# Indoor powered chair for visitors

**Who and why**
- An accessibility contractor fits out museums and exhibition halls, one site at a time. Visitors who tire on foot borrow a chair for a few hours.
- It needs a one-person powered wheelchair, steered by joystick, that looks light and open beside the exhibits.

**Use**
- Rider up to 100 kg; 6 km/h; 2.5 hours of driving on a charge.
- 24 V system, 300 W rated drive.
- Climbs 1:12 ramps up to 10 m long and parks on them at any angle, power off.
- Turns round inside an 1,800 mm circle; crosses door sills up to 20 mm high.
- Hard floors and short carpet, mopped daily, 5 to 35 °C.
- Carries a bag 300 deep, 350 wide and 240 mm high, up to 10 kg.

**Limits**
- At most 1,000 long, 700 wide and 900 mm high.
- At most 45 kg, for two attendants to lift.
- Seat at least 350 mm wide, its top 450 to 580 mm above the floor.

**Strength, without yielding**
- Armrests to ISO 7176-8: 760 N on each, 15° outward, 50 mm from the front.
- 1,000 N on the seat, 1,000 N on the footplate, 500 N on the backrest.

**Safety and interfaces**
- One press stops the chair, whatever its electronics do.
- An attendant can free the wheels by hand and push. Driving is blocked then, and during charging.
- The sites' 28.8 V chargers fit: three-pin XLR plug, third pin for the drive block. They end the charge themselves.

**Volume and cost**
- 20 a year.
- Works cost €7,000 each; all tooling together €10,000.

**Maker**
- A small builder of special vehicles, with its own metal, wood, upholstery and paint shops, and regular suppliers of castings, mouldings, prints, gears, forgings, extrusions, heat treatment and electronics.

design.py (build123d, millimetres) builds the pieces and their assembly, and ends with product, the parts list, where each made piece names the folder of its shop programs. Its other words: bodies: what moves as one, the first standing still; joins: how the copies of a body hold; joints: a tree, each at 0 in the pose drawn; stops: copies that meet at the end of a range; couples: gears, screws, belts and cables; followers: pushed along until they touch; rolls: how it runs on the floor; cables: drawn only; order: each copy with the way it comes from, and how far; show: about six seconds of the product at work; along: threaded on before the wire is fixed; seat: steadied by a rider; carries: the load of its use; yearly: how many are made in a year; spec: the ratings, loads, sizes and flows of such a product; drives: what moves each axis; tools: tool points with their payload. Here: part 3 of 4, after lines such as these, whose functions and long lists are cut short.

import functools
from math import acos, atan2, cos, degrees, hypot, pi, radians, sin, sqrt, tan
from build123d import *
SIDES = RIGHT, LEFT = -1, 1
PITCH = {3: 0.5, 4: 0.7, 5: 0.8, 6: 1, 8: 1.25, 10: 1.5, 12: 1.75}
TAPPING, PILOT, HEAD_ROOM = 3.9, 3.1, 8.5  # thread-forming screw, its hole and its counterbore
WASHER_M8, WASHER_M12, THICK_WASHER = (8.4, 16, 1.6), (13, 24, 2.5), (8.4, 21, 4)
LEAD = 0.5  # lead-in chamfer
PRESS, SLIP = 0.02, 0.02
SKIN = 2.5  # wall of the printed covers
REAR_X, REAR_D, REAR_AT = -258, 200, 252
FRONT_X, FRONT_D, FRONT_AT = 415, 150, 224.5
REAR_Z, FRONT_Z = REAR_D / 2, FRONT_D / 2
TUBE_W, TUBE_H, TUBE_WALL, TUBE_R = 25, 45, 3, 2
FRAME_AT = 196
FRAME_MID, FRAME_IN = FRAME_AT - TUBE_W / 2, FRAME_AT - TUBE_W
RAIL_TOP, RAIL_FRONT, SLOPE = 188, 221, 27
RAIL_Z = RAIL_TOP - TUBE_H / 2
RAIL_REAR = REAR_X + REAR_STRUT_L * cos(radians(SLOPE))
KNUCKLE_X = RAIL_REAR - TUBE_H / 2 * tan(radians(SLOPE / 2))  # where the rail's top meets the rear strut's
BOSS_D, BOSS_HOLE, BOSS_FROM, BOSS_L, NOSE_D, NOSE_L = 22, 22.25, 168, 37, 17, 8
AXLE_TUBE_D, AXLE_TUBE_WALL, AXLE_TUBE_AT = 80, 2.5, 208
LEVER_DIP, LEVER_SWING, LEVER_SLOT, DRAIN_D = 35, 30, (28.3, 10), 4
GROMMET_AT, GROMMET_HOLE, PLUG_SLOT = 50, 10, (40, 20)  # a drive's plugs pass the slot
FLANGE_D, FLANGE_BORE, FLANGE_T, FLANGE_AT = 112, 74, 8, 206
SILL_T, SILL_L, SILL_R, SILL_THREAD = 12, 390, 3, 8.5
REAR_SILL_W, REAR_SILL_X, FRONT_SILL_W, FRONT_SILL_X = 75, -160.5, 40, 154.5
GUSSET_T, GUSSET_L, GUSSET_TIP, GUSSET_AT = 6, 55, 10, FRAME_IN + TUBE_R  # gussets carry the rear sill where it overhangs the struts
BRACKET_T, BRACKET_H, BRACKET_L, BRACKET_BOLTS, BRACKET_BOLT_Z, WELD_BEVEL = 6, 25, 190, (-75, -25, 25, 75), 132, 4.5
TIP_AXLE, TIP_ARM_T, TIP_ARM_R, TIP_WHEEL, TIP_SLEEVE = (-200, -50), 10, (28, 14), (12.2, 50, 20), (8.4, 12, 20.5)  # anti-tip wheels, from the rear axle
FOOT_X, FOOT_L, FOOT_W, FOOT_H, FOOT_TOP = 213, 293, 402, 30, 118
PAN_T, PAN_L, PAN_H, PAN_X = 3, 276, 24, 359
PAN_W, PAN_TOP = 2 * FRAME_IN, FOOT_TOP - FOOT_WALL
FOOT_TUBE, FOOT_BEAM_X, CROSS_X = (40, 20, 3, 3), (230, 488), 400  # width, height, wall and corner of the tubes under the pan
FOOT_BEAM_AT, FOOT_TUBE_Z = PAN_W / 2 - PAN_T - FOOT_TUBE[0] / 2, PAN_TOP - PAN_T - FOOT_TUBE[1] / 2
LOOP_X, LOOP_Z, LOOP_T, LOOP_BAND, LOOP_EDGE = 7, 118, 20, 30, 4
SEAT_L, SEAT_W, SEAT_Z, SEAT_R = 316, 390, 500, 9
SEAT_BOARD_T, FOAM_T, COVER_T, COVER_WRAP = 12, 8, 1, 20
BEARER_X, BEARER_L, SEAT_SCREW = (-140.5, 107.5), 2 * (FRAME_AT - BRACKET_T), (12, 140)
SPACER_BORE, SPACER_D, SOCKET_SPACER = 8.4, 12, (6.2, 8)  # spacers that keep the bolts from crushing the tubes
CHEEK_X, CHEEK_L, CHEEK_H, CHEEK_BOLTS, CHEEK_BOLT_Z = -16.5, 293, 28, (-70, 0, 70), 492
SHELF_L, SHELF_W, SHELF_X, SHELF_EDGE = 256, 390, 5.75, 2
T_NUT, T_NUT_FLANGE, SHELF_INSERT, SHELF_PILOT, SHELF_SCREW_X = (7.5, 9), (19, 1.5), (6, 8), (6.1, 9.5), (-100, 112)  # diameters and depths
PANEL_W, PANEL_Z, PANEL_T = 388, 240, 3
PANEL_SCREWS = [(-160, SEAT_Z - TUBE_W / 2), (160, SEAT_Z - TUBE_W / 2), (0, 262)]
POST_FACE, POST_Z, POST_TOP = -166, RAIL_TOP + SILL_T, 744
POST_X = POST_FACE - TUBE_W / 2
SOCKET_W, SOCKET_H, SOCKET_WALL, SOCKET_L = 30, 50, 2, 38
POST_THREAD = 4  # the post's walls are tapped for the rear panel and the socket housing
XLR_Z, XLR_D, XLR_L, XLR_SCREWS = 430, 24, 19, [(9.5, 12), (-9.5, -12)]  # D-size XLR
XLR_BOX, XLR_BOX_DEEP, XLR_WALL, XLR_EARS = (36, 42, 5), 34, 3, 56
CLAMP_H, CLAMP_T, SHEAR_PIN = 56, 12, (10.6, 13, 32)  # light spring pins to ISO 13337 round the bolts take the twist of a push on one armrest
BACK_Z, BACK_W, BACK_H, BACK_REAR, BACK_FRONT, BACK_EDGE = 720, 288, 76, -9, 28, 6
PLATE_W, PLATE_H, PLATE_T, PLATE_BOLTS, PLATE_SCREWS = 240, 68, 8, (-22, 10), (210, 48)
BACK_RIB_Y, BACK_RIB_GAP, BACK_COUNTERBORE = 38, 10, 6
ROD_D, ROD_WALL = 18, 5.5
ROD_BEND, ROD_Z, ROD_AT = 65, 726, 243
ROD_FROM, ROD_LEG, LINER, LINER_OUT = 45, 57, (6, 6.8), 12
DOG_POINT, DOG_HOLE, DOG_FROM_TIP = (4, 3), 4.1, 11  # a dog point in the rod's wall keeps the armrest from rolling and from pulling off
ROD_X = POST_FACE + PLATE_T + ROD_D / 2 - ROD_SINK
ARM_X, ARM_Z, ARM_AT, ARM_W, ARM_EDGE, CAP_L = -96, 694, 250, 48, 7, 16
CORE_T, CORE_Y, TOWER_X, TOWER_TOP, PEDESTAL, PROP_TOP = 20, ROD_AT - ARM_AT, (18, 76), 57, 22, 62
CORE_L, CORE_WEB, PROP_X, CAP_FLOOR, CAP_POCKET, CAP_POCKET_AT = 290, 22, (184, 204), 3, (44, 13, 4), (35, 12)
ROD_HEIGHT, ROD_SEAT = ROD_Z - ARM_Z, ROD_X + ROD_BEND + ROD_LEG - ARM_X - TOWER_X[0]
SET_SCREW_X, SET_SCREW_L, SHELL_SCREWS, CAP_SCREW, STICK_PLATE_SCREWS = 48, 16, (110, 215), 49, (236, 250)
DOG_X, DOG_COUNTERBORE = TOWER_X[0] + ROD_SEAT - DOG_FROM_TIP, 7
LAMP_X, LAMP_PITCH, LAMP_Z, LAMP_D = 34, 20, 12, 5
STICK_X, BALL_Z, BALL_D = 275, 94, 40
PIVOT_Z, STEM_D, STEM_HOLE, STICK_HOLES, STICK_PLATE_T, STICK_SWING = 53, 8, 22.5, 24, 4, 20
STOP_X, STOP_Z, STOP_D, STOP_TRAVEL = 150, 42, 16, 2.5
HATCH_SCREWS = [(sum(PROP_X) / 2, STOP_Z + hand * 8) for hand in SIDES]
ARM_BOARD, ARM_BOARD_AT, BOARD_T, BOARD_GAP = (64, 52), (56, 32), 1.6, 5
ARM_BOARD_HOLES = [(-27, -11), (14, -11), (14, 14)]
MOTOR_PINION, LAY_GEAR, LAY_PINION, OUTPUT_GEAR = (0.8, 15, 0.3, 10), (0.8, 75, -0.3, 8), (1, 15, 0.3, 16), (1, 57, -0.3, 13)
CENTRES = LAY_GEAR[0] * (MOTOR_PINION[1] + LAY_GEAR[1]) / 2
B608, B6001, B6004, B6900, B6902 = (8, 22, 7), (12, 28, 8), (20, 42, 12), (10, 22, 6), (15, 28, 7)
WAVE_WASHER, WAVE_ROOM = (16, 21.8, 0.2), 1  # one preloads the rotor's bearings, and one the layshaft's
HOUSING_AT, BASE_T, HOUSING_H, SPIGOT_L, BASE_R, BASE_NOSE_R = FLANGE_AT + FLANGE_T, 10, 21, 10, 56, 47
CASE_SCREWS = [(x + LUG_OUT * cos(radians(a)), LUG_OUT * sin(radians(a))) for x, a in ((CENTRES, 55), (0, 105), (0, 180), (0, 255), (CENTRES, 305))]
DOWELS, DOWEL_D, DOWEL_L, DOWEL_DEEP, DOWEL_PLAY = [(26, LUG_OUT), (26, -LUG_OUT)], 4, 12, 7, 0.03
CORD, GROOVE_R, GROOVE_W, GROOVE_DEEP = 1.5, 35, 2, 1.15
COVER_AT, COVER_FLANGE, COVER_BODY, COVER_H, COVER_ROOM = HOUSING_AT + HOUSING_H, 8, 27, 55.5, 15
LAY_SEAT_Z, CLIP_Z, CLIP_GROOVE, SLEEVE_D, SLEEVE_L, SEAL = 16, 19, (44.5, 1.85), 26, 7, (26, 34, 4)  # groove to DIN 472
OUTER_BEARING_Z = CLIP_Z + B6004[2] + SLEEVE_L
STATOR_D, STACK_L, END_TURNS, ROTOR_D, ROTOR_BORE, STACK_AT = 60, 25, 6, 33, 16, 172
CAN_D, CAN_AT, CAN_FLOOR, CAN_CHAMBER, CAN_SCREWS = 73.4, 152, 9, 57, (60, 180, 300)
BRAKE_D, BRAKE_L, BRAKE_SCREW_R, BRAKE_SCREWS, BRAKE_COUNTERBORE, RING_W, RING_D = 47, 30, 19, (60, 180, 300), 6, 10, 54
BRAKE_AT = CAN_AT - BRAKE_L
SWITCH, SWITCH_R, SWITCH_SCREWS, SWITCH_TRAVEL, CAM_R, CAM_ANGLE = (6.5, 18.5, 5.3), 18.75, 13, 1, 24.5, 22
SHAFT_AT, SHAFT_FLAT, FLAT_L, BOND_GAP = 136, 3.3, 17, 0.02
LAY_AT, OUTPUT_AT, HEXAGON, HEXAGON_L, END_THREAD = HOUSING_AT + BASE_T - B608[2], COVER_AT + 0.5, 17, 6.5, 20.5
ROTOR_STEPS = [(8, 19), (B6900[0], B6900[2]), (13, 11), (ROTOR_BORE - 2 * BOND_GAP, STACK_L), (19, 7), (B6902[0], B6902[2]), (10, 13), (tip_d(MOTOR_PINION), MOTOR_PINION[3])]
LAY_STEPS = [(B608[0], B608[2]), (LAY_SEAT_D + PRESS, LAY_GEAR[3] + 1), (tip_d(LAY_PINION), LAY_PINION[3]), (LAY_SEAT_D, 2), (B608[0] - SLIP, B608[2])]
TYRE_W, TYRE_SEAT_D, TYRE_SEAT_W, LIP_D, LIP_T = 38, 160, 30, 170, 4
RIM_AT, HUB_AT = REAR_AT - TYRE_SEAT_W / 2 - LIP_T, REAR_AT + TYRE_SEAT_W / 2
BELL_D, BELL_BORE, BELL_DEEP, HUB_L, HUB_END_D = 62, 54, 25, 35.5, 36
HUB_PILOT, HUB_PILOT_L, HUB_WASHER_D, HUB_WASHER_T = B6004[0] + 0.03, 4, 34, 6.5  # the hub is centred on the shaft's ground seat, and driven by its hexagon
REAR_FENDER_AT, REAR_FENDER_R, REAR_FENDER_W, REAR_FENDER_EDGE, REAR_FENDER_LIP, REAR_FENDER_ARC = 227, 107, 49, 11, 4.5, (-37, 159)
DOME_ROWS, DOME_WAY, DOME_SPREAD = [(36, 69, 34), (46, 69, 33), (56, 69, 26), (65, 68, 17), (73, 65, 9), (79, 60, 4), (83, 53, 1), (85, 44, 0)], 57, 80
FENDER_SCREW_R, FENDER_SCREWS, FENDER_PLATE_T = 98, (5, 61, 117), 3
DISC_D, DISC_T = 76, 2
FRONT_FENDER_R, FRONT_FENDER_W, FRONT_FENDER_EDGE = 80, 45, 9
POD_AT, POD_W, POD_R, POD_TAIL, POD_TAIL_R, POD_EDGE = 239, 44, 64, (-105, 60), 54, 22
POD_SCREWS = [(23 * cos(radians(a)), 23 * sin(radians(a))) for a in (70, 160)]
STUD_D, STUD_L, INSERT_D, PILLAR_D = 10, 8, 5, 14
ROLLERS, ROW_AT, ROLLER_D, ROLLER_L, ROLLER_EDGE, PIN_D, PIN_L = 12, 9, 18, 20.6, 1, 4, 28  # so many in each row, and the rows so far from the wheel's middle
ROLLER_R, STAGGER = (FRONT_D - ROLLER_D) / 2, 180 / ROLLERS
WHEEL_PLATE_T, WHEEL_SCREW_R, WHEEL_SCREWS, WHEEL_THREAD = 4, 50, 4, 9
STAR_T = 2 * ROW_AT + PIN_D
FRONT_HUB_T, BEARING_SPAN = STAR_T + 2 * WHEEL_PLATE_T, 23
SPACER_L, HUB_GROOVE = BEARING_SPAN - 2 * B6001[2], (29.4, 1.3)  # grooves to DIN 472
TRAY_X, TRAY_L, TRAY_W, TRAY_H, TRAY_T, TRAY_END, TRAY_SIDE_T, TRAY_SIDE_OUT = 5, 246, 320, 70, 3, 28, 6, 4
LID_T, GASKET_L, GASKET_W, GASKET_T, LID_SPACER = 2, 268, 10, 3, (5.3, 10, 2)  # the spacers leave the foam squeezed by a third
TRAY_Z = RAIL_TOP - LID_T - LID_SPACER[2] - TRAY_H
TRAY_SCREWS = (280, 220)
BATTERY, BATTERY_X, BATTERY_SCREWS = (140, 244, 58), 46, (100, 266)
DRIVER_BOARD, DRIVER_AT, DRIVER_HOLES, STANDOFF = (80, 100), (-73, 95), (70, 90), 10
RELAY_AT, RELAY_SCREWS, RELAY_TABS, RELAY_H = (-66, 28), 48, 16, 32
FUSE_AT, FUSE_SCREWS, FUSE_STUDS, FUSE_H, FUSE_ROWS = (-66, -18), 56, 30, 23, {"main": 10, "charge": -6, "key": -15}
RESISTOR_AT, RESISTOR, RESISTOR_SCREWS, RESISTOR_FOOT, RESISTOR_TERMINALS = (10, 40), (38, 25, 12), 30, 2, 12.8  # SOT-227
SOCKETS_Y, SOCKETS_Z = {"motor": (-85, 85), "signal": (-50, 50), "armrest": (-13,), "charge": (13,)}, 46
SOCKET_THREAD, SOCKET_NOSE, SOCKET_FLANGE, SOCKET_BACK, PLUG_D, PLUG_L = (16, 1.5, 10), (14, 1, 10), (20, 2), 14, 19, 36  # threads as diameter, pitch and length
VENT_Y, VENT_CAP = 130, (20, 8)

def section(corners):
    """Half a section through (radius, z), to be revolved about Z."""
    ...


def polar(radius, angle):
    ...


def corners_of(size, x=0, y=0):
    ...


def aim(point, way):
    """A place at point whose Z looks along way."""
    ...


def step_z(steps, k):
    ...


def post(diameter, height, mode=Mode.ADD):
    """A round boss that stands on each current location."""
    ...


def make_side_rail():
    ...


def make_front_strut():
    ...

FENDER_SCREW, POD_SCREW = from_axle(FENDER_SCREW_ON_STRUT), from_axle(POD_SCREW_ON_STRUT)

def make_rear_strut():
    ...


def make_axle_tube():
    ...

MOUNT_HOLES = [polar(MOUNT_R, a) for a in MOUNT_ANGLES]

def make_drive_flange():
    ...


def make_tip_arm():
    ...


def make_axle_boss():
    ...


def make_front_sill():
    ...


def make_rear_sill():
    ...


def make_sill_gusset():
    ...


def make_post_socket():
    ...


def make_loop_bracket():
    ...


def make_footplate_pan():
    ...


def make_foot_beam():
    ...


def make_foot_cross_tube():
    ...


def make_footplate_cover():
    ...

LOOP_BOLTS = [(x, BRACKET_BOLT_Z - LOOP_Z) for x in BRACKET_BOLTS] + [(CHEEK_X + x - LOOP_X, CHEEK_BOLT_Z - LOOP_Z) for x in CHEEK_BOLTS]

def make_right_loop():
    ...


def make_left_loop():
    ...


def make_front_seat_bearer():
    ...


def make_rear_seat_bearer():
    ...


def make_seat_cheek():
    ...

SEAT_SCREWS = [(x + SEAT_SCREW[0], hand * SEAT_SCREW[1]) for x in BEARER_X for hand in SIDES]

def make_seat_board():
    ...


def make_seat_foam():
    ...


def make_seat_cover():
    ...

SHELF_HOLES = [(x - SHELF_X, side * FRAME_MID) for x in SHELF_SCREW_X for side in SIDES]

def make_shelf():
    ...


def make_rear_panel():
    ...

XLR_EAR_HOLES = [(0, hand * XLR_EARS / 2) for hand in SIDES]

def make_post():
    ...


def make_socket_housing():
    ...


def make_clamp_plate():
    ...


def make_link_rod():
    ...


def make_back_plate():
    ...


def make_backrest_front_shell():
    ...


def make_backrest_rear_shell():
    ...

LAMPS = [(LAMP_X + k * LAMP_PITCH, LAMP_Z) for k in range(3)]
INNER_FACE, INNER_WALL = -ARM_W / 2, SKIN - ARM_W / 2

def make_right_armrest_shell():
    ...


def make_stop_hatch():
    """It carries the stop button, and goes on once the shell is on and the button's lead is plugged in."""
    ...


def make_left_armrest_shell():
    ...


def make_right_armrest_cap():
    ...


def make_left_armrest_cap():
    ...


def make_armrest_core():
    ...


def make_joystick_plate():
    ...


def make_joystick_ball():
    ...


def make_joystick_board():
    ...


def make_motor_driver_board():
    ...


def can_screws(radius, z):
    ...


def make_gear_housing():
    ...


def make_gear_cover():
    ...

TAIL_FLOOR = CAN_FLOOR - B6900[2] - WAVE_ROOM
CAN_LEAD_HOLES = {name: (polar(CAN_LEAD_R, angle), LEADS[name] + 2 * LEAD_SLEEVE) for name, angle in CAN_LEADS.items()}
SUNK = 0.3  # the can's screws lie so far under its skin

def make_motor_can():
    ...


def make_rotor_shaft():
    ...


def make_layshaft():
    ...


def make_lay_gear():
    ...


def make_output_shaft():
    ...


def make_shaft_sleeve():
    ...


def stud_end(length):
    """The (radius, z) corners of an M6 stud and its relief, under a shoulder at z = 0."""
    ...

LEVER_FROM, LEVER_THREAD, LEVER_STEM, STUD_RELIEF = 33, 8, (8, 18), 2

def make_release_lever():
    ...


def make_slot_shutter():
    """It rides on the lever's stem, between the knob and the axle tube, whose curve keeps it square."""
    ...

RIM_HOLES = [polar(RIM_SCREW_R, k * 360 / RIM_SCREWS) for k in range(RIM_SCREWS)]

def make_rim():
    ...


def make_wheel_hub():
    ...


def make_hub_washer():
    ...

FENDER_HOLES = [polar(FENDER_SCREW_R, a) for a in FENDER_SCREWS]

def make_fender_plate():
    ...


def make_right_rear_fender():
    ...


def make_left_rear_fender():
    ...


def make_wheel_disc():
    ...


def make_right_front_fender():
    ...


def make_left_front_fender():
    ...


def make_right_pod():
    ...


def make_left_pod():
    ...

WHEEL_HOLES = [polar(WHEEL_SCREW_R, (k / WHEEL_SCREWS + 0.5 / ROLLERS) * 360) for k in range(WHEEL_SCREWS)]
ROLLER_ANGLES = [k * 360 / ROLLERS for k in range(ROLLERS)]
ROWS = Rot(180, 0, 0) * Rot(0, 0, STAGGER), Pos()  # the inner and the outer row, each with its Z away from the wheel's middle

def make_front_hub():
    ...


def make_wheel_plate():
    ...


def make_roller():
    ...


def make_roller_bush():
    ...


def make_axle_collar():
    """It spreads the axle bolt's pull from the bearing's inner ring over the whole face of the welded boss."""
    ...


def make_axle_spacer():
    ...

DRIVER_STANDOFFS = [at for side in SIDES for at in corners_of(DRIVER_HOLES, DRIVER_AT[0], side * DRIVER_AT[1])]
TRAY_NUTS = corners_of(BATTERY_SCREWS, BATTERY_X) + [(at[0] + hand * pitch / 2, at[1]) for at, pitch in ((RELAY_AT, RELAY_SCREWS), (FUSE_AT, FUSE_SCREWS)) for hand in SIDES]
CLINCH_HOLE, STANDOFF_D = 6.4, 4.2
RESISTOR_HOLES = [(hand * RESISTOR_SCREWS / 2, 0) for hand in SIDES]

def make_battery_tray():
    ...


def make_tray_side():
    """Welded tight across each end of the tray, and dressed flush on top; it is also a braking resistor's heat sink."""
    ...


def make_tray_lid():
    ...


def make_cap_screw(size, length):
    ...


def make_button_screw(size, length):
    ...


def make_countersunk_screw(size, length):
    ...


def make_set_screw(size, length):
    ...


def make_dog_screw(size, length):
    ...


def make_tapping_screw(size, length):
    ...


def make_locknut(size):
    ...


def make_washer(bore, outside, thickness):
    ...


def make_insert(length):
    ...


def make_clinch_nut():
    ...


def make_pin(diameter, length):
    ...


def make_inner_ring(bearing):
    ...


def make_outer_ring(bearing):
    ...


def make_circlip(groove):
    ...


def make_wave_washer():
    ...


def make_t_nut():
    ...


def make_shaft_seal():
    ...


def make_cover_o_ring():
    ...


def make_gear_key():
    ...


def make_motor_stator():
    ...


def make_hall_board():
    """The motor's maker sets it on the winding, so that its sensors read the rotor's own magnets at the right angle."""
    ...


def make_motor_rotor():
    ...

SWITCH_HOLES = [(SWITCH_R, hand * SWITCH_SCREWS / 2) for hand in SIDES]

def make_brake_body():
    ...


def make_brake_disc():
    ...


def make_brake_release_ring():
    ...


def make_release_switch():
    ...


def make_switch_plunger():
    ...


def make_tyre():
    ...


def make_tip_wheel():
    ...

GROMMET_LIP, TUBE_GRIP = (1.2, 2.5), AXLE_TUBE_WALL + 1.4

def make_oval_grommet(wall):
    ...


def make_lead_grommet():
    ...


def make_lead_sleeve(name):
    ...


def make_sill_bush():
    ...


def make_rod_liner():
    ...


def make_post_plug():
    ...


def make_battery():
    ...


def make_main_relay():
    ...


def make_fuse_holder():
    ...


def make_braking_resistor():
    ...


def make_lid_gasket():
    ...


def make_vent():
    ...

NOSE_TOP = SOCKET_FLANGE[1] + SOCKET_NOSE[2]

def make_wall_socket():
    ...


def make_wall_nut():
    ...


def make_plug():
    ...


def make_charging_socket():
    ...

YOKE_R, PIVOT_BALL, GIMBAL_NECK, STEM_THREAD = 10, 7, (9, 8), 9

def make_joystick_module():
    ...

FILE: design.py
def make_joystick_yoke():
    with BuildPart() as yoke:
        Sphere(YOKE_R)
        Sphere(PIVOT_BALL + 0.05, mode=Mode.SUBTRACT)
        split(bisect_by=Plane.XY.offset(2), keep=Keep.BOTTOM)
    return yoke.part


def make_joystick_gimbal():
    with BuildPart() as gimbal:
        Sphere(PIVOT_BALL)
        post(*GIMBAL_NECK)
        with Locations((0, 0, GIMBAL_NECK[1])):
            Hole(6 / 2, STEM_THREAD + 2)
    return gimbal.part


STEM_L = BALL_Z - PIVOT_Z - GIMBAL_NECK[1]
STEM_PROFILE = [*stud_end(STEM_THREAD), (STEM_D / 2, 0), (STEM_D / 2, STEM_L - LEAD), (STEM_D / 2 - LEAD, STEM_L), (0, STEM_L)]


def make_joystick_stem():
    with BuildPart() as stem:
        revolve(section(STEM_PROFILE), Axis.Z)
    return stem.part


def make_stop_switch():
    r = STOP_D / 2
    with BuildPart() as switch:
        revolve(section([(0, -24), (r - 0.5, -24), (r - 0.5, -7), (r + 0.55, -SKIN - 0.05), (r, -SKIN - 0.05), (r, 0), (r + 2, 0), (r + 2, 1.5), (6, 1.5), (6, -1), (7, -1),
                         (7, -3 - STOP_TRAVEL), (0, -3 - STOP_TRAVEL)]), Axis.Z)
    return switch.part


def make_stop_button():
    with BuildPart() as button:
        revolve(section([(0, -3), (6.95, -3), (6.95, -1), (5.95, -1), (5.95, 2 + STOP_TRAVEL), (10, 2 + STOP_TRAVEL), (10, 8, 2), (0, 8)]), Axis.Z)
    return button.part


def make_light_pipe():
    with BuildPart() as pipe:
        revolve(section([(0, -12), (LAMP_D / 2 - 1, -12), (LAMP_D / 2 - 0.6, -11), (LAMP_D / 2 - 0.6, 0), (LAMP_D / 2 + 0.3, 0), (LAMP_D / 2 + 0.3, 0.8, 0.5), (0, 0.8)]), Axis.Z)
    return pipe.part


# ---------------------------------------------------------------- places

UPRIGHT = Rot(90, 0, 0)  # a piece drawn in side view: its Z looks to the rider's right
FLIP = Rot(180, 0, 0)
LAY = Pos(CENTRES, 0, 0)
BACK = Location(Plane(origin=(POST_FACE, 0, BACK_Z), x_dir=(0, 1, 0), z_dir=(1, 0, 0)))

TRAY = Pos(TRAY_X, 0, TRAY_Z)
PIVOT = (ARM_X + STICK_X, -ARM_AT, ARM_Z + PIVOT_Z)
STICK_PLATE = Pos(PIVOT[0], PIVOT[1], ARM_Z + PEDESTAL)


def rear(side, at):
    return Pos(REAR_X, side * at, REAR_Z) * Rot(-90 * side, 0, 0)


def front(side, at):
    return Pos(FRONT_X, side * at, FRONT_Z) * Rot(-90 * side, 0, 0)


def arm(side):
    return Pos(ARM_X, side * ARM_AT, ARM_Z) * UPRIGHT


def core(side):
    return Pos(ARM_X, side * ROD_AT, ARM_Z) * UPRIGHT


def release(side):
    return rear(side, BRAKE_AT) * Rot(0, 0, 180 + side * (LEVER_SWING / 2 - LEVER_DIP))


def drives(at, *within):
    """A place on both drives, or several within it."""
    return [rear(side, at) * place for side in SIDES for place in within or [Pos()]]


def fronts(at, *within):
    return [front(side, at) * place for side in SIDES for place in within or [Pos()]]


def spots(points, z=0):
    return [Pos(x, y, z) for x, y in points]


def hand_of(side):
    """Turns a right fender's or pod's points into those of this side."""
    return lambda points: [(x, -side * y) for x, y in points]


def driver(side):
    return TRAY * Pos(DRIVER_AT[0], side * DRIVER_AT[1], STANDOFF)


ROLLER_PLACES = fronts(FRONT_AT, *[row * Rot(0, 0, angle) * Pos(ROLLER_R, 0, ROW_AT) * Rot(90, 0, 0) for row in ROWS for angle in ROLLER_ANGLES])
WHEEL_PLATES = fronts(FRONT_AT, *[row * Pos(0, 0, STAR_T / 2) for row in ROWS])
FRONT_BEARINGS = fronts(FRONT_AT - BEARING_SPAN / 2, Pos(), Pos(0, 0, BEARING_SPAN - B6001[2]))
LAY_BEARINGS = drives(LAY_AT, LAY, LAY * Pos(0, 0, step_z(LAY_STEPS, 4)))
WAVE_PLACES = drives(0, Pos(0, 0, CAN_AT + TAIL_FLOOR), LAY * Pos(0, 0, LAY_AT - WAVE_ROOM))
WHEEL_BEARINGS = drives(COVER_AT, Pos(0, 0, CLIP_Z), Pos(0, 0, OUTER_BEARING_Z))
REAR_FENDER_SPOTS = [rear(side, REAR_FENDER_AT) * at * FLIP for side in SIDES for at in spots(hand_of(side)(FENDER_HOLES))]
FRONT_FENDER_SPOTS = [front(side, FRAME_AT) * at * FLIP for side in SIDES for at in spots(hand_of(side)([(FENDER_SCREW.X, FENDER_SCREW.Y)]))]
PILLAR_SPOTS = [front(side, FRAME_AT) * at * FLIP for side in SIDES for at in spots(hand_of(side)([(POD_SCREW.X, POD_SCREW.Y)]))]
POD_SPOTS = [front(side, FRONT_AT + FRONT_FENDER_W / 2 + STUD_L) * at for side in SIDES for at in spots(hand_of(side)(POD_SCREWS))]
LOOP_BOLT_PLACES = [aim((LOOP_X + x, side * (FRAME_AT - BRACKET_T - WASHER_M8[2]), LOOP_Z + z), (0, -side, 0)) for side in SIDES for x, z in LOOP_BOLTS]
SEAT_BOLT, SOCKET_BOLT = (POST_FACE - TUBE_W, 0, SEAT_Z - TUBE_W / 2), (POST_X, -SOCKET_H / 2, POST_Z + SOCKET_L / 2)
BEHIND_POST = aim(SEAT_BOLT, (-1, 0, 0))
PIN_PLACES = [BACK * Pos(0, z, PLATE_T) for z in PLATE_BOLTS]
XLR_PLACE = Location(Plane(origin=(POST_FACE - TUBE_W, 0, XLR_Z), x_dir=(0, -1, 0), z_dir=(-1, 0, 0)))
XLR = XLR_PLACE * Pos(0, 0, XLR_BOX_DEEP)
SOCKET_PLACES = {name: [TRAY * aim((-TRAY_L / 2, y, SOCKETS_Z), (-1, 0, 0)) for y in places] for name, places in SOCKETS_Y.items()}
VENT = TRAY * aim((-TRAY_L / 2, VENT_Y, SOCKETS_Z), (-1, 0, 0))
RESISTOR_PLACES = [TRAY * Pos(RESISTOR_AT[0], side * TRAY_W / 2, RESISTOR_AT[1]) * Rot(90 * side, 0, 0) for side in SIDES]
AXLE_TUBE = rear(RIGHT, 0) * Rot(0, 0, LEVER_DIP)
TIP_PLACES = [aim((REAR_X + TIP_AXLE[0], side * (FRAME_MID + TIP_ARM_T / 2), REAR_Z + TIP_AXLE[1]), (0, side, 0)) for side in SIDES]  # on each arm's outer face
ROD_PLACES = [Location(Plane(origin=(ROD_X, side * ROD_FROM, ROD_Z), x_dir=(0, side, 0), z_dir=(0, 0, -side))) for side in SIDES]
ARM_BOARD_PLACE = core(RIGHT) * Pos(*ARM_BOARD_AT, CORE_T / 2 + BOARD_GAP)
STOP = arm(RIGHT) * Pos(STOP_X, STOP_Z, INNER_FACE) * FLIP


def copies(piece, places):
    return [place * piece for place in places]


if __name__ == "__main__":
    assembly = Compound(children=[
        AXLE_TUBE * make_axle_tube(),  # Axle tube-1
        *copies(make_drive_flange(), drives(FLANGE_AT)),  # Drive flange
        *copies(make_rear_strut(), [Pos(REAR_X, side * FRAME_MID, REAR_Z) * Rot(0, -SLOPE, 0) for side in SIDES]),  # Rear strut
        *copies(make_side_rail(), [Pos(RAIL_REAR, side * FRAME_MID, RAIL_Z) for side in SIDES]),  # Side rail
        *copies(make_front_strut(), [Pos(RAIL_FRONT, side * FRAME_MID, RAIL_Z) * Rot(0, SLOPE, 0) for side in SIDES]),  # Front strut
        *copies(make_axle_boss(), fronts(BOSS_FROM)),  # Axle boss
        Pos(PAN_X, 0, PAN_TOP) * FLIP * make_footplate_pan(),  # Footplate pan-1
        *copies(make_foot_beam(), [Pos(FOOT_BEAM_X[0], side * FOOT_BEAM_AT, FOOT_TUBE_Z) for side in SIDES]),  # Foot beam
        Pos(CROSS_X, 0, FOOT_TUBE_Z) * make_foot_cross_tube(),  # Foot cross tube-1
        *copies(make_loop_bracket(), [Pos(LOOP_X, side * (FRAME_AT - BRACKET_T), RAIL_TOP - TUBE_H) * Rot(0, 0, 90 + 90 * side) * UPRIGHT for side in SIDES]),  # Loop bracket
        Pos(FRONT_SILL_X, 0, RAIL_TOP + SILL_T / 2) * make_front_sill(),  # Front sill-1
        Pos(REAR_SILL_X, 0, RAIL_TOP + SILL_T / 2) * make_rear_sill(),  # Rear sill-1
        *copies(make_sill_gusset(), [Pos(KNUCKLE_X, side * (GUSSET_AT + GUSSET_T / 2) + GUSSET_T / 2, RAIL_TOP) * UPRIGHT for side in SIDES]),  # Sill gusset
        Pos(POST_X, 0, POST_Z) * make_post_socket(),  # Post socket-1
        *copies(make_tip_arm(), [Pos(REAR_X, side * FRAME_MID + TIP_ARM_T / 2, REAR_Z) * UPRIGHT for side in SIDES]),  # Tip arm
        *copies(make_washer(*TIP_SLEEVE), TIP_PLACES),  # Tip sleeve
        *copies(make_tip_wheel(), [at * Pos(0, 0, (TIP_SLEEVE[2] - TIP_WHEEL[2]) / 2) for at in TIP_PLACES]),  # Tip wheel
        *copies(make_washer(*WASHER_M8), [at * Pos(0, 0, TIP_SLEEVE[2]) for at in TIP_PLACES]),  # Tip washer
        *copies(make_cap_screw(8, 45), [at * Pos(0, 0, TIP_SLEEVE[2] + WASHER_M8[2]) for at in TIP_PLACES]),  # Tip bolt
        *copies(make_locknut(8), [at * Pos(0, 0, -TIP_ARM_T) * FLIP for at in TIP_PLACES]),  # Tip nut
        Pos(FOOT_X, 0, FOOT_TOP - FOOT_H) * make_footplate_cover(),  # Footplate cover-1
        *copies(make_oval_grommet(TUBE_GRIP), [AXLE_TUBE * Pos(AXLE_TUBE_D / 2 - TUBE_GRIP, 0, -side * GROMMET_AT) * Rot(0, 90, 0) * Rot(0, 0, 90 - 90 * side) for side in SIDES]),  # Tube grommet
        Pos(POST_X, 0, RAIL_TOP) * make_sill_bush(),  # Sill bush-1

        *copies(make_gear_housing(), drives(HOUSING_AT)),  # Gear housing
        *copies(make_pin(DOWEL_D, DOWEL_L), drives(COVER_AT - DOWEL_DEEP, *spots(DOWELS))),  # Cover dowel
        *copies(make_rotor_shaft(), drives(SHAFT_AT)),  # Rotor shaft
        *copies(make_motor_rotor(), drives(STACK_AT)),  # Motor rotor
        *copies(make_inner_ring(B6902), drives(HOUSING_AT - SPIGOT_L)),  # Pinion bearing inner
        *copies(make_outer_ring(B6902), drives(HOUSING_AT - SPIGOT_L)),  # Pinion bearing outer
        *copies(make_inner_ring(B6900), drives(SHAFT_AT + step_z(ROTOR_STEPS, 1))),  # Tail bearing inner
        *copies(make_outer_ring(B6900), drives(SHAFT_AT + step_z(ROTOR_STEPS, 1))),  # Tail bearing outer
        *copies(make_motor_can(), drives(CAN_AT)),  # Motor can
        *copies(make_wave_washer(), WAVE_PLACES),  # Wave washer
        *copies(make_motor_stator(), drives(STACK_AT)),  # Motor stator
        *copies(make_hall_board(), drives(STACK_AT)),  # Hall board
        *copies(make_lead_sleeve("motor"), drives(CAN_AT, Pos(CAN_LEAD_HOLES["motor"][0]))),  # Motor lead sleeve
        *copies(make_lead_sleeve("hall"), drives(CAN_AT, Pos(CAN_LEAD_HOLES["hall"][0]))),  # Hall lead sleeve
        *copies(make_countersunk_screw(3, 12), drives(HOUSING_AT, *can_screws(CAN_D / 2 - SUNK, -SPIGOT_L / 2))),  # Can screw
        *copies(make_brake_body(), drives(BRAKE_AT)),  # Brake body
        *copies(make_brake_disc(), drives(BRAKE_AT)),  # Brake disc
        *copies(make_brake_release_ring(), map(release, SIDES)),  # Brake release ring
        *copies(make_cap_screw(3, 30), drives(BRAKE_AT + BRAKE_COUNTERBORE, *[at * FLIP for at in spots(polar(BRAKE_SCREW_R, a) for a in BRAKE_SCREWS)])),  # Brake screw
        *copies(make_release_switch(), drives(BRAKE_AT)),  # Release switch
        *copies(make_switch_plunger(), drives(BRAKE_AT)),  # Switch plunger
        *copies(make_button_screw(3, 10), drives(BRAKE_AT - SWITCH[2], *[at * FLIP for at in spots(SWITCH_HOLES)])),  # Switch screw
        *copies(make_layshaft(), drives(LAY_AT, LAY)),  # Layshaft
        *copies(make_gear_key(), drives(LAY_AT, LAY)),  # Gear key
        *copies(make_lay_gear(), drives(LAY_AT + step_z(LAY_STEPS, 2) - LAY_GEAR[3], LAY)),  # Lay gear
        *copies(make_inner_ring(B608), LAY_BEARINGS),  # Lay bearing inner
        *copies(make_outer_ring(B608), LAY_BEARINGS),  # Lay bearing outer
        *copies(make_cover_o_ring(), drives(COVER_AT - GROOVE_DEEP / 2)),  # Cover O-ring
        *copies(make_gear_cover(), drives(COVER_AT)),  # Gear cover
        *copies(make_cap_screw(4, 16), drives(COVER_AT + COVER_FLANGE, *spots(CASE_SCREWS))),  # Cover screw
        *copies(make_output_shaft(), drives(OUTPUT_AT)),  # Output shaft
        *copies(make_inner_ring(B6004), WHEEL_BEARINGS),  # Wheel bearing inner
        *copies(make_outer_ring(B6004), WHEEL_BEARINGS),  # Wheel bearing outer
        *copies(make_shaft_sleeve(), [at * Pos(0, 0, B6004[2]) for at in WHEEL_BEARINGS]),  # Shaft sleeve
        *copies(make_circlip(CLIP_GROOVE), drives(COVER_AT + CLIP_Z, FLIP)),  # Circlip
        *copies(make_shaft_seal(), drives(COVER_AT + COVER_H - SEAL[2])),  # Shaft seal
        *copies(make_fender_plate(), [rear(RIGHT, HOUSING_AT + BASE_T), rear(LEFT, REAR_FENDER_AT) * FLIP]),  # Fender plate
        *copies(make_cap_screw(6, 20), drives(REAR_FENDER_AT, *spots(MOUNT_HOLES))),  # Drive screw
        *copies(make_release_lever(), [release(side) * aim((LEVER_FROM, 0, RING_W / 2), (1, 0, 0)) for side in SIDES]),  # Release lever
        *copies(make_slot_shutter(), [release(side) * Pos(0, 0, RING_W / 2) for side in SIDES]),  # Slot shutter
        *copies(make_rim(), drives(RIM_AT)),  # Rim
        *copies(make_tyre(), drives(REAR_AT)),  # Tyre
        *copies(make_wheel_hub(), drives(HUB_AT)),  # Wheel hub
        *copies(make_countersunk_screw(4, 12), drives(HUB_AT + LIP_T, *spots(RIM_HOLES))),  # Rim screw
        *copies(make_hub_washer(), drives(HUB_AT + HUB_L)),  # Hub washer
        *copies(make_countersunk_screw(10, 25), drives(HUB_AT + HUB_L + HUB_WASHER_T)),  # Hub screw
        rear(RIGHT, REAR_FENDER_AT) * make_right_rear_fender(),  # Right rear fender-1
        rear(LEFT, REAR_FENDER_AT) * make_left_rear_fender(),  # Left rear fender-1
        *copies(make_insert(5), REAR_FENDER_SPOTS + FRONT_FENDER_SPOTS + POD_SPOTS + PILLAR_SPOTS),  # Fender insert
        *copies(make_button_screw(4, 8), [at * Pos(0, 0, FENDER_PLATE_T) for at in REAR_FENDER_SPOTS]),  # Rear fender screw
        *copies(make_wheel_disc(), drives(REAR_FENDER_AT + DOME_ROWS[-1][0] - DISC_T) + fronts(POD_AT + POD_W - DISC_T)),  # Wheel disc

        *copies(make_front_hub(), fronts(FRONT_AT)),  # Front hub
        *copies(make_circlip(HUB_GROOVE), fronts(FRONT_AT, Pos(0, 0, -SPACER_L / 2), Pos(0, 0, SPACER_L / 2) * FLIP)),  # Hub circlip
        *copies(make_inner_ring(B6001), FRONT_BEARINGS),  # Front bearing inner
        *copies(make_outer_ring(B6001), FRONT_BEARINGS),  # Front bearing outer
        *copies(make_axle_spacer(), [at * Pos(0, 0, B6001[2]) for at in FRONT_BEARINGS]),  # Axle spacer
        *copies(make_roller(), ROLLER_PLACES),  # Roller
        *copies(make_roller_bush(), ROLLER_PLACES),  # Roller bush
        *copies(make_pin(PIN_D, PIN_L), [at * Pos(0, 0, -PIN_L / 2) for at in ROLLER_PLACES]),  # Roller pin
        *copies(make_wheel_plate(), WHEEL_PLATES),  # Wheel plate
        *copies(make_countersunk_screw(4, 12), [plate * at for plate in WHEEL_PLATES for at in spots(WHEEL_HOLES, WHEEL_PLATE_T)]),  # Wheel plate screw
        *copies(make_axle_collar(), fronts(BOSS_FROM + BOSS_L)),  # Axle collar
        *copies(make_cap_screw(12, 100), fronts(FRONT_AT + BEARING_SPAN / 2 + SPACER_L)),  # Axle bolt
        *copies(make_washer(*WASHER_M12), fronts(BOSS_FROM, FLIP)),  # Axle washer
        *copies(make_locknut(12), fronts(BOSS_FROM - WASHER_M12[2], FLIP)),  # Axle nut
        front(RIGHT, FRONT_AT) * make_right_front_fender(),  # Right front fender-1
        front(LEFT, FRONT_AT) * make_left_front_fender(),  # Left front fender-1
        *copies(make_cap_screw(4, 30), [at * Pos(0, 0, TUBE_W) for at in FRONT_FENDER_SPOTS]),  # Front fender screw
        front(RIGHT, POD_AT) * make_right_pod(),  # Right pod-1
        front(LEFT, POD_AT) * make_left_pod(),  # Left pod-1
        *copies(make_button_screw(4, 8), [at * Pos(0, 0, SKIN) for at in POD_SPOTS]),  # Pod screw
        *copies(make_cap_screw(4, 35), [at * Pos(0, 0, TUBE_W + PAN_T) for at in PILLAR_SPOTS]),  # Pillar screw

        Pos(LOOP_X, -FRAME_AT, LOOP_Z) * UPRIGHT * make_right_loop(),  # Right loop-1
        Pos(LOOP_X, FRAME_AT, LOOP_Z) * UPRIGHT * make_left_loop(),  # Left loop-1
        *copies(make_cap_screw(8, 20), LOOP_BOLT_PLACES),  # Loop bolt
        *copies(make_washer(*WASHER_M8), [at * FLIP for at in LOOP_BOLT_PLACES] + [BEHIND_POST]),  # Washer
        Pos(BEARER_X[0], 0, SEAT_Z - TUBE_W / 2) * make_rear_seat_bearer(),  # Rear seat bearer-1
        Pos(BEARER_X[1], 0, SEAT_Z - TUBE_W / 2) * make_front_seat_bearer(),  # Front seat bearer-1
        *copies(make_seat_cheek(), [Pos(CHEEK_X, side * (FRAME_AT - BRACKET_T / 2) + BRACKET_T / 2, SEAT_Z) * UPRIGHT for side in SIDES]),  # Seat cheek
        Pos(0, 0, SEAT_Z) * make_seat_board(),  # Seat board-1
        Pos(0, 0, SEAT_Z + SEAT_BOARD_T) * make_seat_foam(),  # Seat foam-1
        Pos(0, 0, SEAT_Z) * make_seat_cover(),  # Seat cover-1
        *copies(make_t_nut(), spots(SEAT_SCREWS, SEAT_Z + SEAT_BOARD_T - T_NUT_FLANGE[1])),  # T-nut
        *copies(make_cap_screw(6, 14), [at * FLIP for at in spots(SEAT_SCREWS, SEAT_Z - TUBE_WALL)]),  # Seat screw
        Pos(SHELF_X, 0, RAIL_TOP) * make_shelf(),  # Shelf-1
        *copies(make_washer(4, *SHELF_INSERT), [Pos(SHELF_X, 0, RAIL_TOP) * at for at in spots(SHELF_HOLES)]),  # Shelf insert
        *copies(make_button_screw(4, 10), [Pos(SHELF_X, 0, RAIL_TOP - TUBE_WALL) * at * FLIP for at in spots(SHELF_HOLES)]),  # Shelf screw
        BACK * Pos(0, PANEL_Z - BACK_Z, 0) * make_rear_panel(),  # Rear panel-1
        *copies(make_tapping_screw(TAPPING, 9.5), [aim((POST_FACE, y, z), (-1, 0, 0)) for y, z in PANEL_SCREWS[:2]]),  # Panel screw
        aim((POST_FACE + PANEL_T, *PANEL_SCREWS[2]), (1, 0, 0)) * make_button_screw(POST_THREAD, 8),  # Lower panel screw-1

        Pos(POST_X, 0, POST_Z) * make_post(),  # Post-1
        Pos(POST_X, 0, POST_TOP) * make_post_plug(),  # Post plug-1
        aim(SOCKET_BOLT, (0, 1, 0)) * Pos(0, 0, (SOCKET_H - TUBE_H) / 2) * make_washer(*SOCKET_SPACER, TUBE_H - TUBE_WALL),  # Socket spacer-1
        aim(SOCKET_BOLT, (0, -1, 0)) * make_cap_screw(6, 60),  # Socket bolt-1
        aim(SOCKET_BOLT, (0, 1, 0)) * Pos(0, 0, SOCKET_H) * make_locknut(6),  # Socket nut-1
        BEHIND_POST * FLIP * make_washer(SPACER_BORE, SPACER_D, TUBE_W - TUBE_WALL),  # Post spacer-1
        aim(SEAT_BOLT, (1, 0, 0)) * Pos(0, 0, TUBE_W + PANEL_T + TUBE_WALL) * make_washer(SPACER_BORE, SPACER_D, TUBE_H - TUBE_WALL),  # Bearer spacer-1
        BEHIND_POST * Pos(0, 0, WASHER_M8[2]) * make_cap_screw(8, 90),  # Post bolt-1
        aim(SEAT_BOLT, (1, 0, 0)) * Pos(0, 0, TUBE_W + PANEL_T + TUBE_H) * make_locknut(8),  # Post nut-1
        BACK * Pos(0, 0, -TUBE_W - CLAMP_T) * make_clamp_plate(),  # Clamp plate-1
        *copies(make_washer(SHEAR_PIN[0], SHEAR_PIN[1] + 2 * PRESS, SHEAR_PIN[2]), [at * Pos(0, 0, -(PLATE_T + TUBE_W + SHEAR_PIN[2]) / 2) for at in PIN_PLACES]),  # Shear pin
        *copies(make_washer(*THICK_WASHER), PIN_PLACES),  # Back washer
        *copies(make_cap_screw(8, 45), [at * Pos(0, 0, THICK_WASHER[2]) for at in PIN_PLACES]),  # Back bolt
        XLR_PLACE * FLIP * make_lead_grommet(),  # Lead grommet-1
        XLR_PLACE * make_socket_housing(),  # Socket housing-1
        *copies(make_button_screw(POST_THREAD, 8), [XLR_PLACE * at for at in spots(XLR_EAR_HOLES, XLR_WALL)]),  # Housing screw
        XLR * make_charging_socket(),  # Charging socket-1
        *copies(make_button_screw(3, 6), [XLR * at * FLIP for at in spots(XLR_SCREWS, -XLR_WALL)]),  # Socket screw
        BACK * make_back_plate(),  # Back plate-1
        *copies(make_link_rod(), ROD_PLACES),  # Link rod
        ROD_PLACES[0] * make_rod_liner(),  # Rod liner-1
        BACK * make_backrest_front_shell(),  # Backrest front shell-1
        BACK * make_backrest_rear_shell(),  # Backrest rear shell-1
        *copies(make_tapping_screw(TAPPING, 22), [BACK * at * FLIP for at in spots(corners_of(PLATE_SCREWS), BACK_REAR + BACK_COUNTERBORE)]),  # Backrest screw
        *copies(make_armrest_core(), map(core, SIDES)),  # Armrest core
        *copies(make_set_screw(6, SET_SCREW_L), [core(side) * aim((SET_SCREW_X, ROD_HEIGHT + ROD_D / 2 + SET_SCREW_L, 0), (0, 1, 0)) for side in SIDES]),  # Core set screw
        *copies(make_dog_screw(6, SET_SCREW_L), [core(side) * aim((DOG_X, ROD_HEIGHT - ROD_D / 2 + DOG_POINT[1] - SET_SCREW_L, 0), (0, -1, 0)) for side in SIDES]),  # Core dog screw
        arm(RIGHT) * make_right_armrest_cap(),  # Right armrest cap-1
        arm(LEFT) * make_left_armrest_cap(),  # Left armrest cap-1
        *copies(make_button_screw(4, 10), [core(side) * aim((TOWER_X[0] - CAP_FLOOR, CAP_SCREW, 0), (-1, 0, 0)) for side in SIDES]),  # Cap screw
        arm(RIGHT) * make_right_armrest_shell(),  # Right armrest shell-1
        arm(LEFT) * make_left_armrest_shell(),  # Left armrest shell-1
        *copies(make_button_screw(4, 10), [core(side) * aim((x, 0, 0), (0, -1, 0)) for side in SIDES for x in SHELL_SCREWS]),  # Shell screw
        STICK_PLATE * make_joystick_plate(),  # Joystick plate-1
        *copies(make_button_screw(4, 12), [STICK_PLATE * Pos(x - STICK_X, -CORE_Y, STICK_PLATE_T) for x in STICK_PLATE_SCREWS]),  # Joystick plate screw
        Pos(PIVOT) * make_joystick_module(),  # Joystick module-1
        Pos(PIVOT) * make_joystick_yoke(),  # Joystick yoke-1
        Pos(PIVOT) * make_joystick_gimbal(),  # Joystick gimbal-1
        *copies(make_button_screw(3, 6), [STICK_PLATE * at for at in spots(corners_of((STICK_HOLES, STICK_HOLES)), STICK_PLATE_T + 3)]),  # Joystick screw
        Pos(PIVOT) * Pos(0, 0, BALL_Z - PIVOT_Z - STEM_L) * make_joystick_stem(),  # Joystick stem-1
        Pos(PIVOT) * Pos(0, 0, BALL_Z - PIVOT_Z) * make_joystick_ball(),  # Joystick ball-1
        ARM_BOARD_PLACE * make_joystick_board(),  # Joystick board-1
        *copies(make_washer(3.2, 6, BOARD_GAP), [ARM_BOARD_PLACE * at for at in spots(ARM_BOARD_HOLES, -BOARD_GAP)]),  # Board spacer
        *copies(make_button_screw(3, 12), [ARM_BOARD_PLACE * at for at in spots(ARM_BOARD_HOLES, BOARD_T)]),  # Joystick board screw
        *copies(make_light_pipe(), [arm(RIGHT) * at for at in spots(LAMPS, ARM_W / 2)]),  # Light pipe
        arm(RIGHT) * make_stop_hatch(),  # Stop hatch-1
        *copies(make_countersunk_screw(4, 16), [arm(RIGHT) * at * FLIP for at in spots(HATCH_SCREWS, INNER_FACE)]),  # Hatch screw
        STOP * make_stop_switch(),  # Stop switch-1
        STOP * make_stop_button(),  # Stop button-1

        TRAY * make_battery_tray(),  # Battery tray-1

        *copies(make_tray_side(), [TRAY * Pos(0, side * (TRAY_W + TRAY_SIDE_T) / 2 + TRAY_SIDE_T / 2, 0) * UPRIGHT for side in SIDES]),  # Tray side
        Pos(TRAY_X, 0, RAIL_TOP - LID_T) * make_tray_lid(),  # Tray lid-1
        Pos(TRAY_X, 0, RAIL_TOP - LID_T) * make_lid_gasket(),  # Lid gasket-1
        *copies(make_washer(*LID_SPACER), [TRAY * at for at in spots(corners_of(TRAY_SCREWS), TRAY_H)]),  # Lid spacer
        *copies(make_button_screw(5, 14), [TRAY * at * FLIP for at in spots(corners_of(TRAY_SCREWS), TRAY_H - TRAY_T)]),  # Tray screw
        VENT * make_vent(),  # Vent-1
        *copies(make_clinch_nut(), [TRAY * at * FLIP for at in spots(TRAY_NUTS)]),  # Clinch nut
        *copies(make_washer(3, STANDOFF_D, STANDOFF), [TRAY * at for at in spots(DRIVER_STANDOFFS)]),  # Standoff
        TRAY * Pos(BATTERY_X, 0, TRAY_T) * make_battery(),  # Battery-1
        TRAY * Pos(*RELAY_AT, TRAY_T) * make_main_relay(),  # Main relay-1
        TRAY * Pos(*FUSE_AT, TRAY_T) * make_fuse_holder(),  # Fuse holder-1
        *copies(make_button_screw(5, 10), [TRAY * at for at in spots(TRAY_NUTS, TRAY_T + 3)]),  # Mounting screw
        *copies(make_motor_driver_board(), map(driver, SIDES)),  # Motor driver board
        *copies(make_button_screw(3, 10), [TRAY * at for at in spots(DRIVER_STANDOFFS, STANDOFF + BOARD_T)]),  # Driver board screw
        *copies(make_braking_resistor(), RESISTOR_PLACES),  # Braking resistor
        *copies(make_button_screw(4, 8), [place * at for place in RESISTOR_PLACES for at in spots(RESISTOR_HOLES, RESISTOR_FOOT)]),  # Resistor screw
        *copies(make_wall_socket(), SOCKET_PLACES["motor"]),  # Motor socket
        *copies(make_wall_socket(), SOCKET_PLACES["signal"]),  # Signal socket
        *copies(make_wall_socket(), SOCKET_PLACES["armrest"]),  # Armrest socket
        *copies(make_wall_socket(), SOCKET_PLACES["charge"]),  # Charge socket
        *copies(make_wall_nut(), [at * Pos(0, 0, -TRAY_T) * FLIP for places in (*SOCKET_PLACES.values(), [VENT]) for at in places]),  # Wall nut
        *copies(make_plug(), SOCKET_PLACES["motor"]),  # Motor plug
        *copies(make_plug(), SOCKET_PLACES["signal"]),  # Signal plug
        *copies(make_plug(), SOCKET_PLACES["armrest"]),  # Armrest plug
        *copies(make_plug(), SOCKET_PLACES["charge"]),  # Charge plug
    ])


# ---------------------------------------------------------------- product

WHITE, BLUE, BRIGHT_BLUE = "#f1f0ea paint", "#5673bd paint", "#4f86ee paint"
ALU, SHEET_ALU = "aluminium 6061-T6", "aluminium 5052-H32"
GEAR_STEEL, TOUGH_STEEL, BRIGHT_STEEL = "case-hardening steel 16MnCr5", "alloy steel 42CrMo4", "steel C45"
STEEL, STAINLESS = "structural steel S355", "stainless steel 303"
NAMES = {RIGHT: "right", LEFT: "left"}


def thread(male, size, start, end, pitch=None):
    return {"male": male, "d": size, "pitch": pitch or PITCH[size], "from": list(start), "to": list(end)}


def threads_in(size, places, depth):
    return [thread(False, size, at.position, (at * Pos(0, 0, -depth)).position) for at in places]


def made(name, material, finish, threads=()):
    return {name: {"folder": name.lower().replace(" ", "_"), "material": material, "finish": finish, **({"threads": threads} if threads else {})}}


def bought(name, what, **more):
    return {name: {"bought": what, **more}}


def bearing(name, number):
    return bought(f"{name} inner", f"BEARING {number}") | bought(f"{name} outer", f"BEARING {number}")


def connector(name, poles):
    """A sealed socket for the tray's wall and its plug, keyed so that neither fits another kind."""
    (body, body_pitch, body_l), (nose, nose_pitch, _) = SOCKET_THREAD, SOCKET_NOSE
    coupling = lambda male: thread(male, nose, (0, 0, SOCKET_FLANGE[1] + 1), (0, 0, NOSE_TOP), nose_pitch)
    return (bought(f"{name} socket", f"panel socket M16, IP67, keyed, {poles}, with its sealing ring", material="PA6-GF30", finish="black plastic", grams=9,
                   threads=[thread(True, body, (0, 0, 0), (0, 0, -body_l), body_pitch), coupling(True)])
            | bought(f"{name} plug", f"cable plug with coupling ring and cord grip, IP67, keyed, {poles}", material="PA6-GF30", finish="black plastic", grams=14, threads=[coupling(False)]))


def all_of(name, count, first=1):
    return [f"{name}-{k}" for k in range(first, first + count)]


def on(side, name, count=1):
    """The copies of a piece on one side; the right side has the first."""
    return all_of(name, count, 1 + count * (side == LEFT))


def one(side, name):
    return on(side, name)[0]


def own(side, name):
    return f"{NAMES[side].capitalize()} {name}-1"


def put(names, way, travel):
    return {"put": [names] if isinstance(names, str) else names, "from": list(way), "travel": travel}


def group(name, steps, way, travel):
    return [{"group": name, "steps": steps}, put(f"@{name}", way, travel)]


def rings(name, k):
    return [f"{name} inner-{k}", f"{name} outer-{k}"]


MOTOR = "frameless BLDC motor 60 x 25, 24 V 150 W, 0.5 N m rated, 1.6 N m peak, with Hall sensors and thermistor"
BRAKE = "spring-applied brake 24 V 10 W, 1.1 N m, with hand release"
RELEASE_SWITCH = "sealed subminiature microswitch 30 V 2 A, with leads"
STICK = "two-axis Hall joystick 5 V, spring-centred, with gate and boot"
STOP_SWITCH = "latching stop push button 16 mm, 30 V 3 A"
TIP_CASTOR = "nylon wheel 50 x 20 with polyurethane tread and plain bore, with steel sleeve 12 x 20.5 for M8"

PIECES = [
    made("Axle tube", ALU, WHITE), made("Drive flange", ALU, WHITE), made("Rear strut", ALU, BLUE), made("Side rail", ALU, BLUE), made("Front strut", ALU, BLUE),
    made("Axle boss", ALU, BLUE), made("Footplate pan", SHEET_ALU, BLUE), made("Foot beam", ALU, BLUE), made("Foot cross tube", ALU, BLUE), made("Loop bracket", ALU, BLUE),
    made("Front sill", ALU, WHITE), made("Rear sill", ALU, WHITE), made("Sill gusset", ALU, BLUE), made("Tip arm", ALU, WHITE), made("Post socket", ALU, WHITE), made("Footplate cover", "ABS", WHITE),
    made("Gear housing", ALU, "aluminium"), made("Gear cover", ALU, "aluminium"), made("Motor can", ALU, "aluminium"),
    made("Rotor shaft", GEAR_STEEL, "steel"), made("Layshaft", GEAR_STEEL, "steel"), made("Lay gear", GEAR_STEEL, "steel"), made("Output shaft", GEAR_STEEL, "steel"),
    made("Shaft sleeve", STAINLESS, "stainless steel"), made("Fender plate", SHEET_ALU, WHITE),
    made("Release lever", BRIGHT_STEEL, "red paint", [thread(True, 6, (0, 0, -STUD_RELIEF), (0, 0, -LEVER_THREAD))]),
    made("Rim", ALU, "black anodised aluminium"), made("Wheel hub", ALU, "black anodised aluminium"), made("Hub washer", STAINLESS, "stainless steel"), made("Slot shutter", "PA12", WHITE),
    *[made(f"{hand} {name}", "PA12", WHITE) for hand in ("Right", "Left") for name in ("rear fender", "front fender", "pod", "armrest shell", "armrest cap")],
    made("Wheel disc", "PA12", BRIGHT_BLUE), made("Front hub", ALU, "black anodised aluminium"), made("Wheel plate", ALU, "black anodised aluminium"),
    made("Axle spacer", STAINLESS, "stainless steel"), made("Axle collar", STAINLESS, "stainless steel"), made("Roller", "TPU", "black plastic"), made("Roller bush", "acetal (POM)", "black plastic"),
    made("Right loop", ALU, WHITE), made("Left loop", ALU, WHITE),
    made("Rear seat bearer", ALU, WHITE), made("Front seat bearer", ALU, WHITE), made("Seat cheek", ALU, WHITE),
    made("Seat board", "plywood", "plywood"), made("Seat foam", "foam", "grey foam"), made("Seat cover", "fabric", "#7b8fc9 fabric"),
    made("Shelf", "plywood", BLUE), made("Rear panel", SHEET_ALU, WHITE), made("Post", STEEL, BLUE),
    made("Back plate", TOUGH_STEEL, WHITE), made("Link rod", TOUGH_STEEL, WHITE), made("Clamp plate", STEEL, BLUE), made("Socket housing", "PA12", BLUE), made("Stop hatch", "PA12", WHITE),
    made("Backrest front shell", "PA12", WHITE), made("Backrest rear shell", "PA12", WHITE), made("Armrest core", ALU, "aluminium"),
    made("Joystick plate", SHEET_ALU, "aluminium"), made("Joystick ball", "PA12", BRIGHT_BLUE),
    made("Joystick stem", BRIGHT_STEEL, "zinc steel", [thread(True, 6, (0, 0, -STUD_RELIEF), (0, 0, -STEM_THREAD))]),
    made("Joystick board", "FR4", "green plastic"), made("Motor driver board", "FR4", "green plastic"),
    *[made(name, SHEET_ALU, "dark grey paint") for name in ("Battery tray", "Tray side", "Tray lid")],

    bought("Motor stator", MOTOR, material="copper", finish="copper", grams=380),
    bought("Motor rotor", MOTOR, material="steel", finish="nickel", grams=125), bought("Hall board", MOTOR, material="FR4", finish="green plastic", grams=3),
    bought("Brake body", BRAKE, material="steel", finish="zinc steel", grams=320, threads=threads_in(3, [aim(at, (0, 0, -1)) for at in SWITCH_HOLES], 8)),
    bought("Brake disc", BRAKE, material="steel", finish="blackened steel", grams=20),
    bought("Brake release ring", BRAKE, material="steel", finish="zinc steel", grams=50, threads=threads_in(6, [aim((LEVER_FROM, 0, RING_W / 2), (1, 0, 0))], LEVER_THREAD + 1)),
    bought("Release switch", RELEASE_SWITCH, material="PBT-GF30", finish="black plastic", grams=1), bought("Switch plunger", RELEASE_SWITCH, material="acetal (POM)", finish="red plastic", grams=0.1),
    bought("Wave washer", "wave washer 21.8 x 16 x 0.2 for a 22 bearing, 2.8 free, 40 N at 1", material="spring steel", finish="blackened steel", grams=0.3, flexible=True),
    bearing("Pinion bearing", 6902), bearing("Tail bearing", 6900), bearing("Lay bearing", 608), bearing("Wheel bearing", 6004), bearing("Front bearing", 6001),
    bought("Circlip", "circlip DIN 472 42 x 1.75", material="spring steel", finish="blackened steel", grams=5, flexible=True),
    bought("Hub circlip", "circlip DIN 472 28 x 1.2", material="spring steel", finish="blackened steel", grams=2, flexible=True),
    bought("Shaft seal", "radial shaft seal 26 x 34 x 4, NBR", material="rubber NBR", finish="black rubber", grams=4),
    bought("Cover O-ring", "O-ring 91 x 1.5, NBR", material="rubber NBR", finish="black rubber", grams=1),
    bought("Gear key", "parallel key DIN 6885 A 4 x 4 x 7", material="steel C45", finish="steel", grams=1),
    bought("Tyre", "solid polyurethane tyre 200 x 38", material="rubber", finish="black rubber", grams=420),
    bought("Tip wheel", TIP_CASTOR, material="PA6", finish="black plastic", grams=42), bought("Tip sleeve", TIP_CASTOR, material="steel", finish="zinc steel", grams=9),
    bought("Tube grommet", "split oval grommet 40 x 20, bores 6, 3.5 and 3.5, for a 4 wall", material="rubber EPDM", finish="black rubber", grams=6),
    bought("Lead grommet", "grommet 10, bore 5.5, for a 3 wall", material="rubber EPDM", finish="black rubber", grams=0.6),
    bought("Motor lead sleeve", "cable sleeve 6 x 1 x 9", material="silicone", finish="black rubber", grams=0.3),
    bought("Hall lead sleeve", "cable sleeve 3.5 x 1 x 9", material="silicone", finish="black rubber", grams=0.2),
    bought("Sill bush", "split flanged nylon bush 24 x 21.6 x 12", material="PA6", finish="black plastic", grams=1.6),
    bought("Rod liner", "insulating sleeve 6 x 0.4, PVC", material="PVC", finish="black plastic", grams=3, flexible=True),
    bought("Lid gasket", "self-adhesive closed-cell EPDM foam tape 10 x 3", material="foam", finish="black rubber", grams=5),
    bought("Vent", "membrane vent plug M16 x 1.5, IP67, with its sealing ring", material="PA6", finish="black plastic", grams=4,
           threads=[thread(True, SOCKET_THREAD[0], (0, 0, 0), (0, 0, -SOCKET_THREAD[2]), SOCKET_THREAD[1])]),
    connector("Motor", "3 poles, 25 A"), connector("Signal", "12 poles, 2 A"), connector("Armrest", "5 poles, 5 A"), connector("Charge", "4 poles, 10 A"),
    bought("Wall nut", "thin nut M16 x 1.5", material="brass", finish="nickel", grams=3, threads=[thread(False, SOCKET_THREAD[0], (0, 0, 0), (0, 0, 3.5), SOCKET_THREAD[1])]),
    bought("Shear pin", "light spring pin ISO 13337 13 x 32", material="spring steel", finish="blackened steel", grams=11),
    bought("Back washer", "thick washer DIN 7349 M8", material="steel", finish="zinc steel", grams=9),
    bought("Core dog screw", "dog-point set screw ISO 4028 M6 x 16", material="steel", finish="blackened steel", grams=2.5, threads=[thread(True, 6, (0, 0, 0), (0, 0, DOG_POINT[1] - SET_SCREW_L))]),
    bought("Roller pin", "hardened dowel pin ISO 8734 4 x 28", material="bearing steel 100Cr6", finish="steel", grams=2.7),
    bought("Post plug", "ribbed tube plug 45 x 25", material="LDPE", finish="#5673bd plastic", grams=5),
    bought("Battery", "LiFePO4 battery pack 25.6 V 15 Ah, 40 A, with protection board and thermistor", material="ABS", finish="black plastic", grams=3600),
    bought("Main relay", "power relay 24 V 70 A, coil 1.8 W", material="PBT-GF30", finish="black plastic", grams=45),
    bought("Fuse holder", "fuse block with one input stud, a 40 A MIDI fuse and 7.5 A and 2 A blade fuses, 32 V", material="PA6-GF30", finish="black plastic", grams=60),
    bought("Braking resistor", "power resistor SOT-227, 6.8 ohm, 200 W on a heat sink", material="PPS-GF40", finish="black plastic", grams=30),
    bought("Charging socket", "XLR socket, 3 pins, D size, 16 A", material="zinc", finish="nickel", grams=25, threads=threads_in(3, [at * FLIP for at in spots(XLR_SCREWS)], 4)),
    bought("Joystick module", STICK, material="PA6-GF30", finish="black plastic", grams=30),
    bought("Joystick yoke", STICK, material="acetal (POM)", finish="white plastic", grams=3),
    bought("Joystick gimbal", STICK, material="steel", finish="zinc steel", grams=10, threads=threads_in(6, [Pos(0, 0, GIMBAL_NECK[1])], STEM_THREAD + 2)),
    bought("Stop switch", STOP_SWITCH, material="PA6", finish="black plastic", grams=8), bought("Stop button", STOP_SWITCH, material="PC", finish="red plastic", grams=2),
    bought("Light pipe", "light pipe 3.8 x 12, blue", material="PC", finish="#2f5fc0 plastic", grams=0.3),
    bought("Board spacer", "nylon spacer M3, 6 x 5", material="PA6", finish="white plastic", grams=0.1),
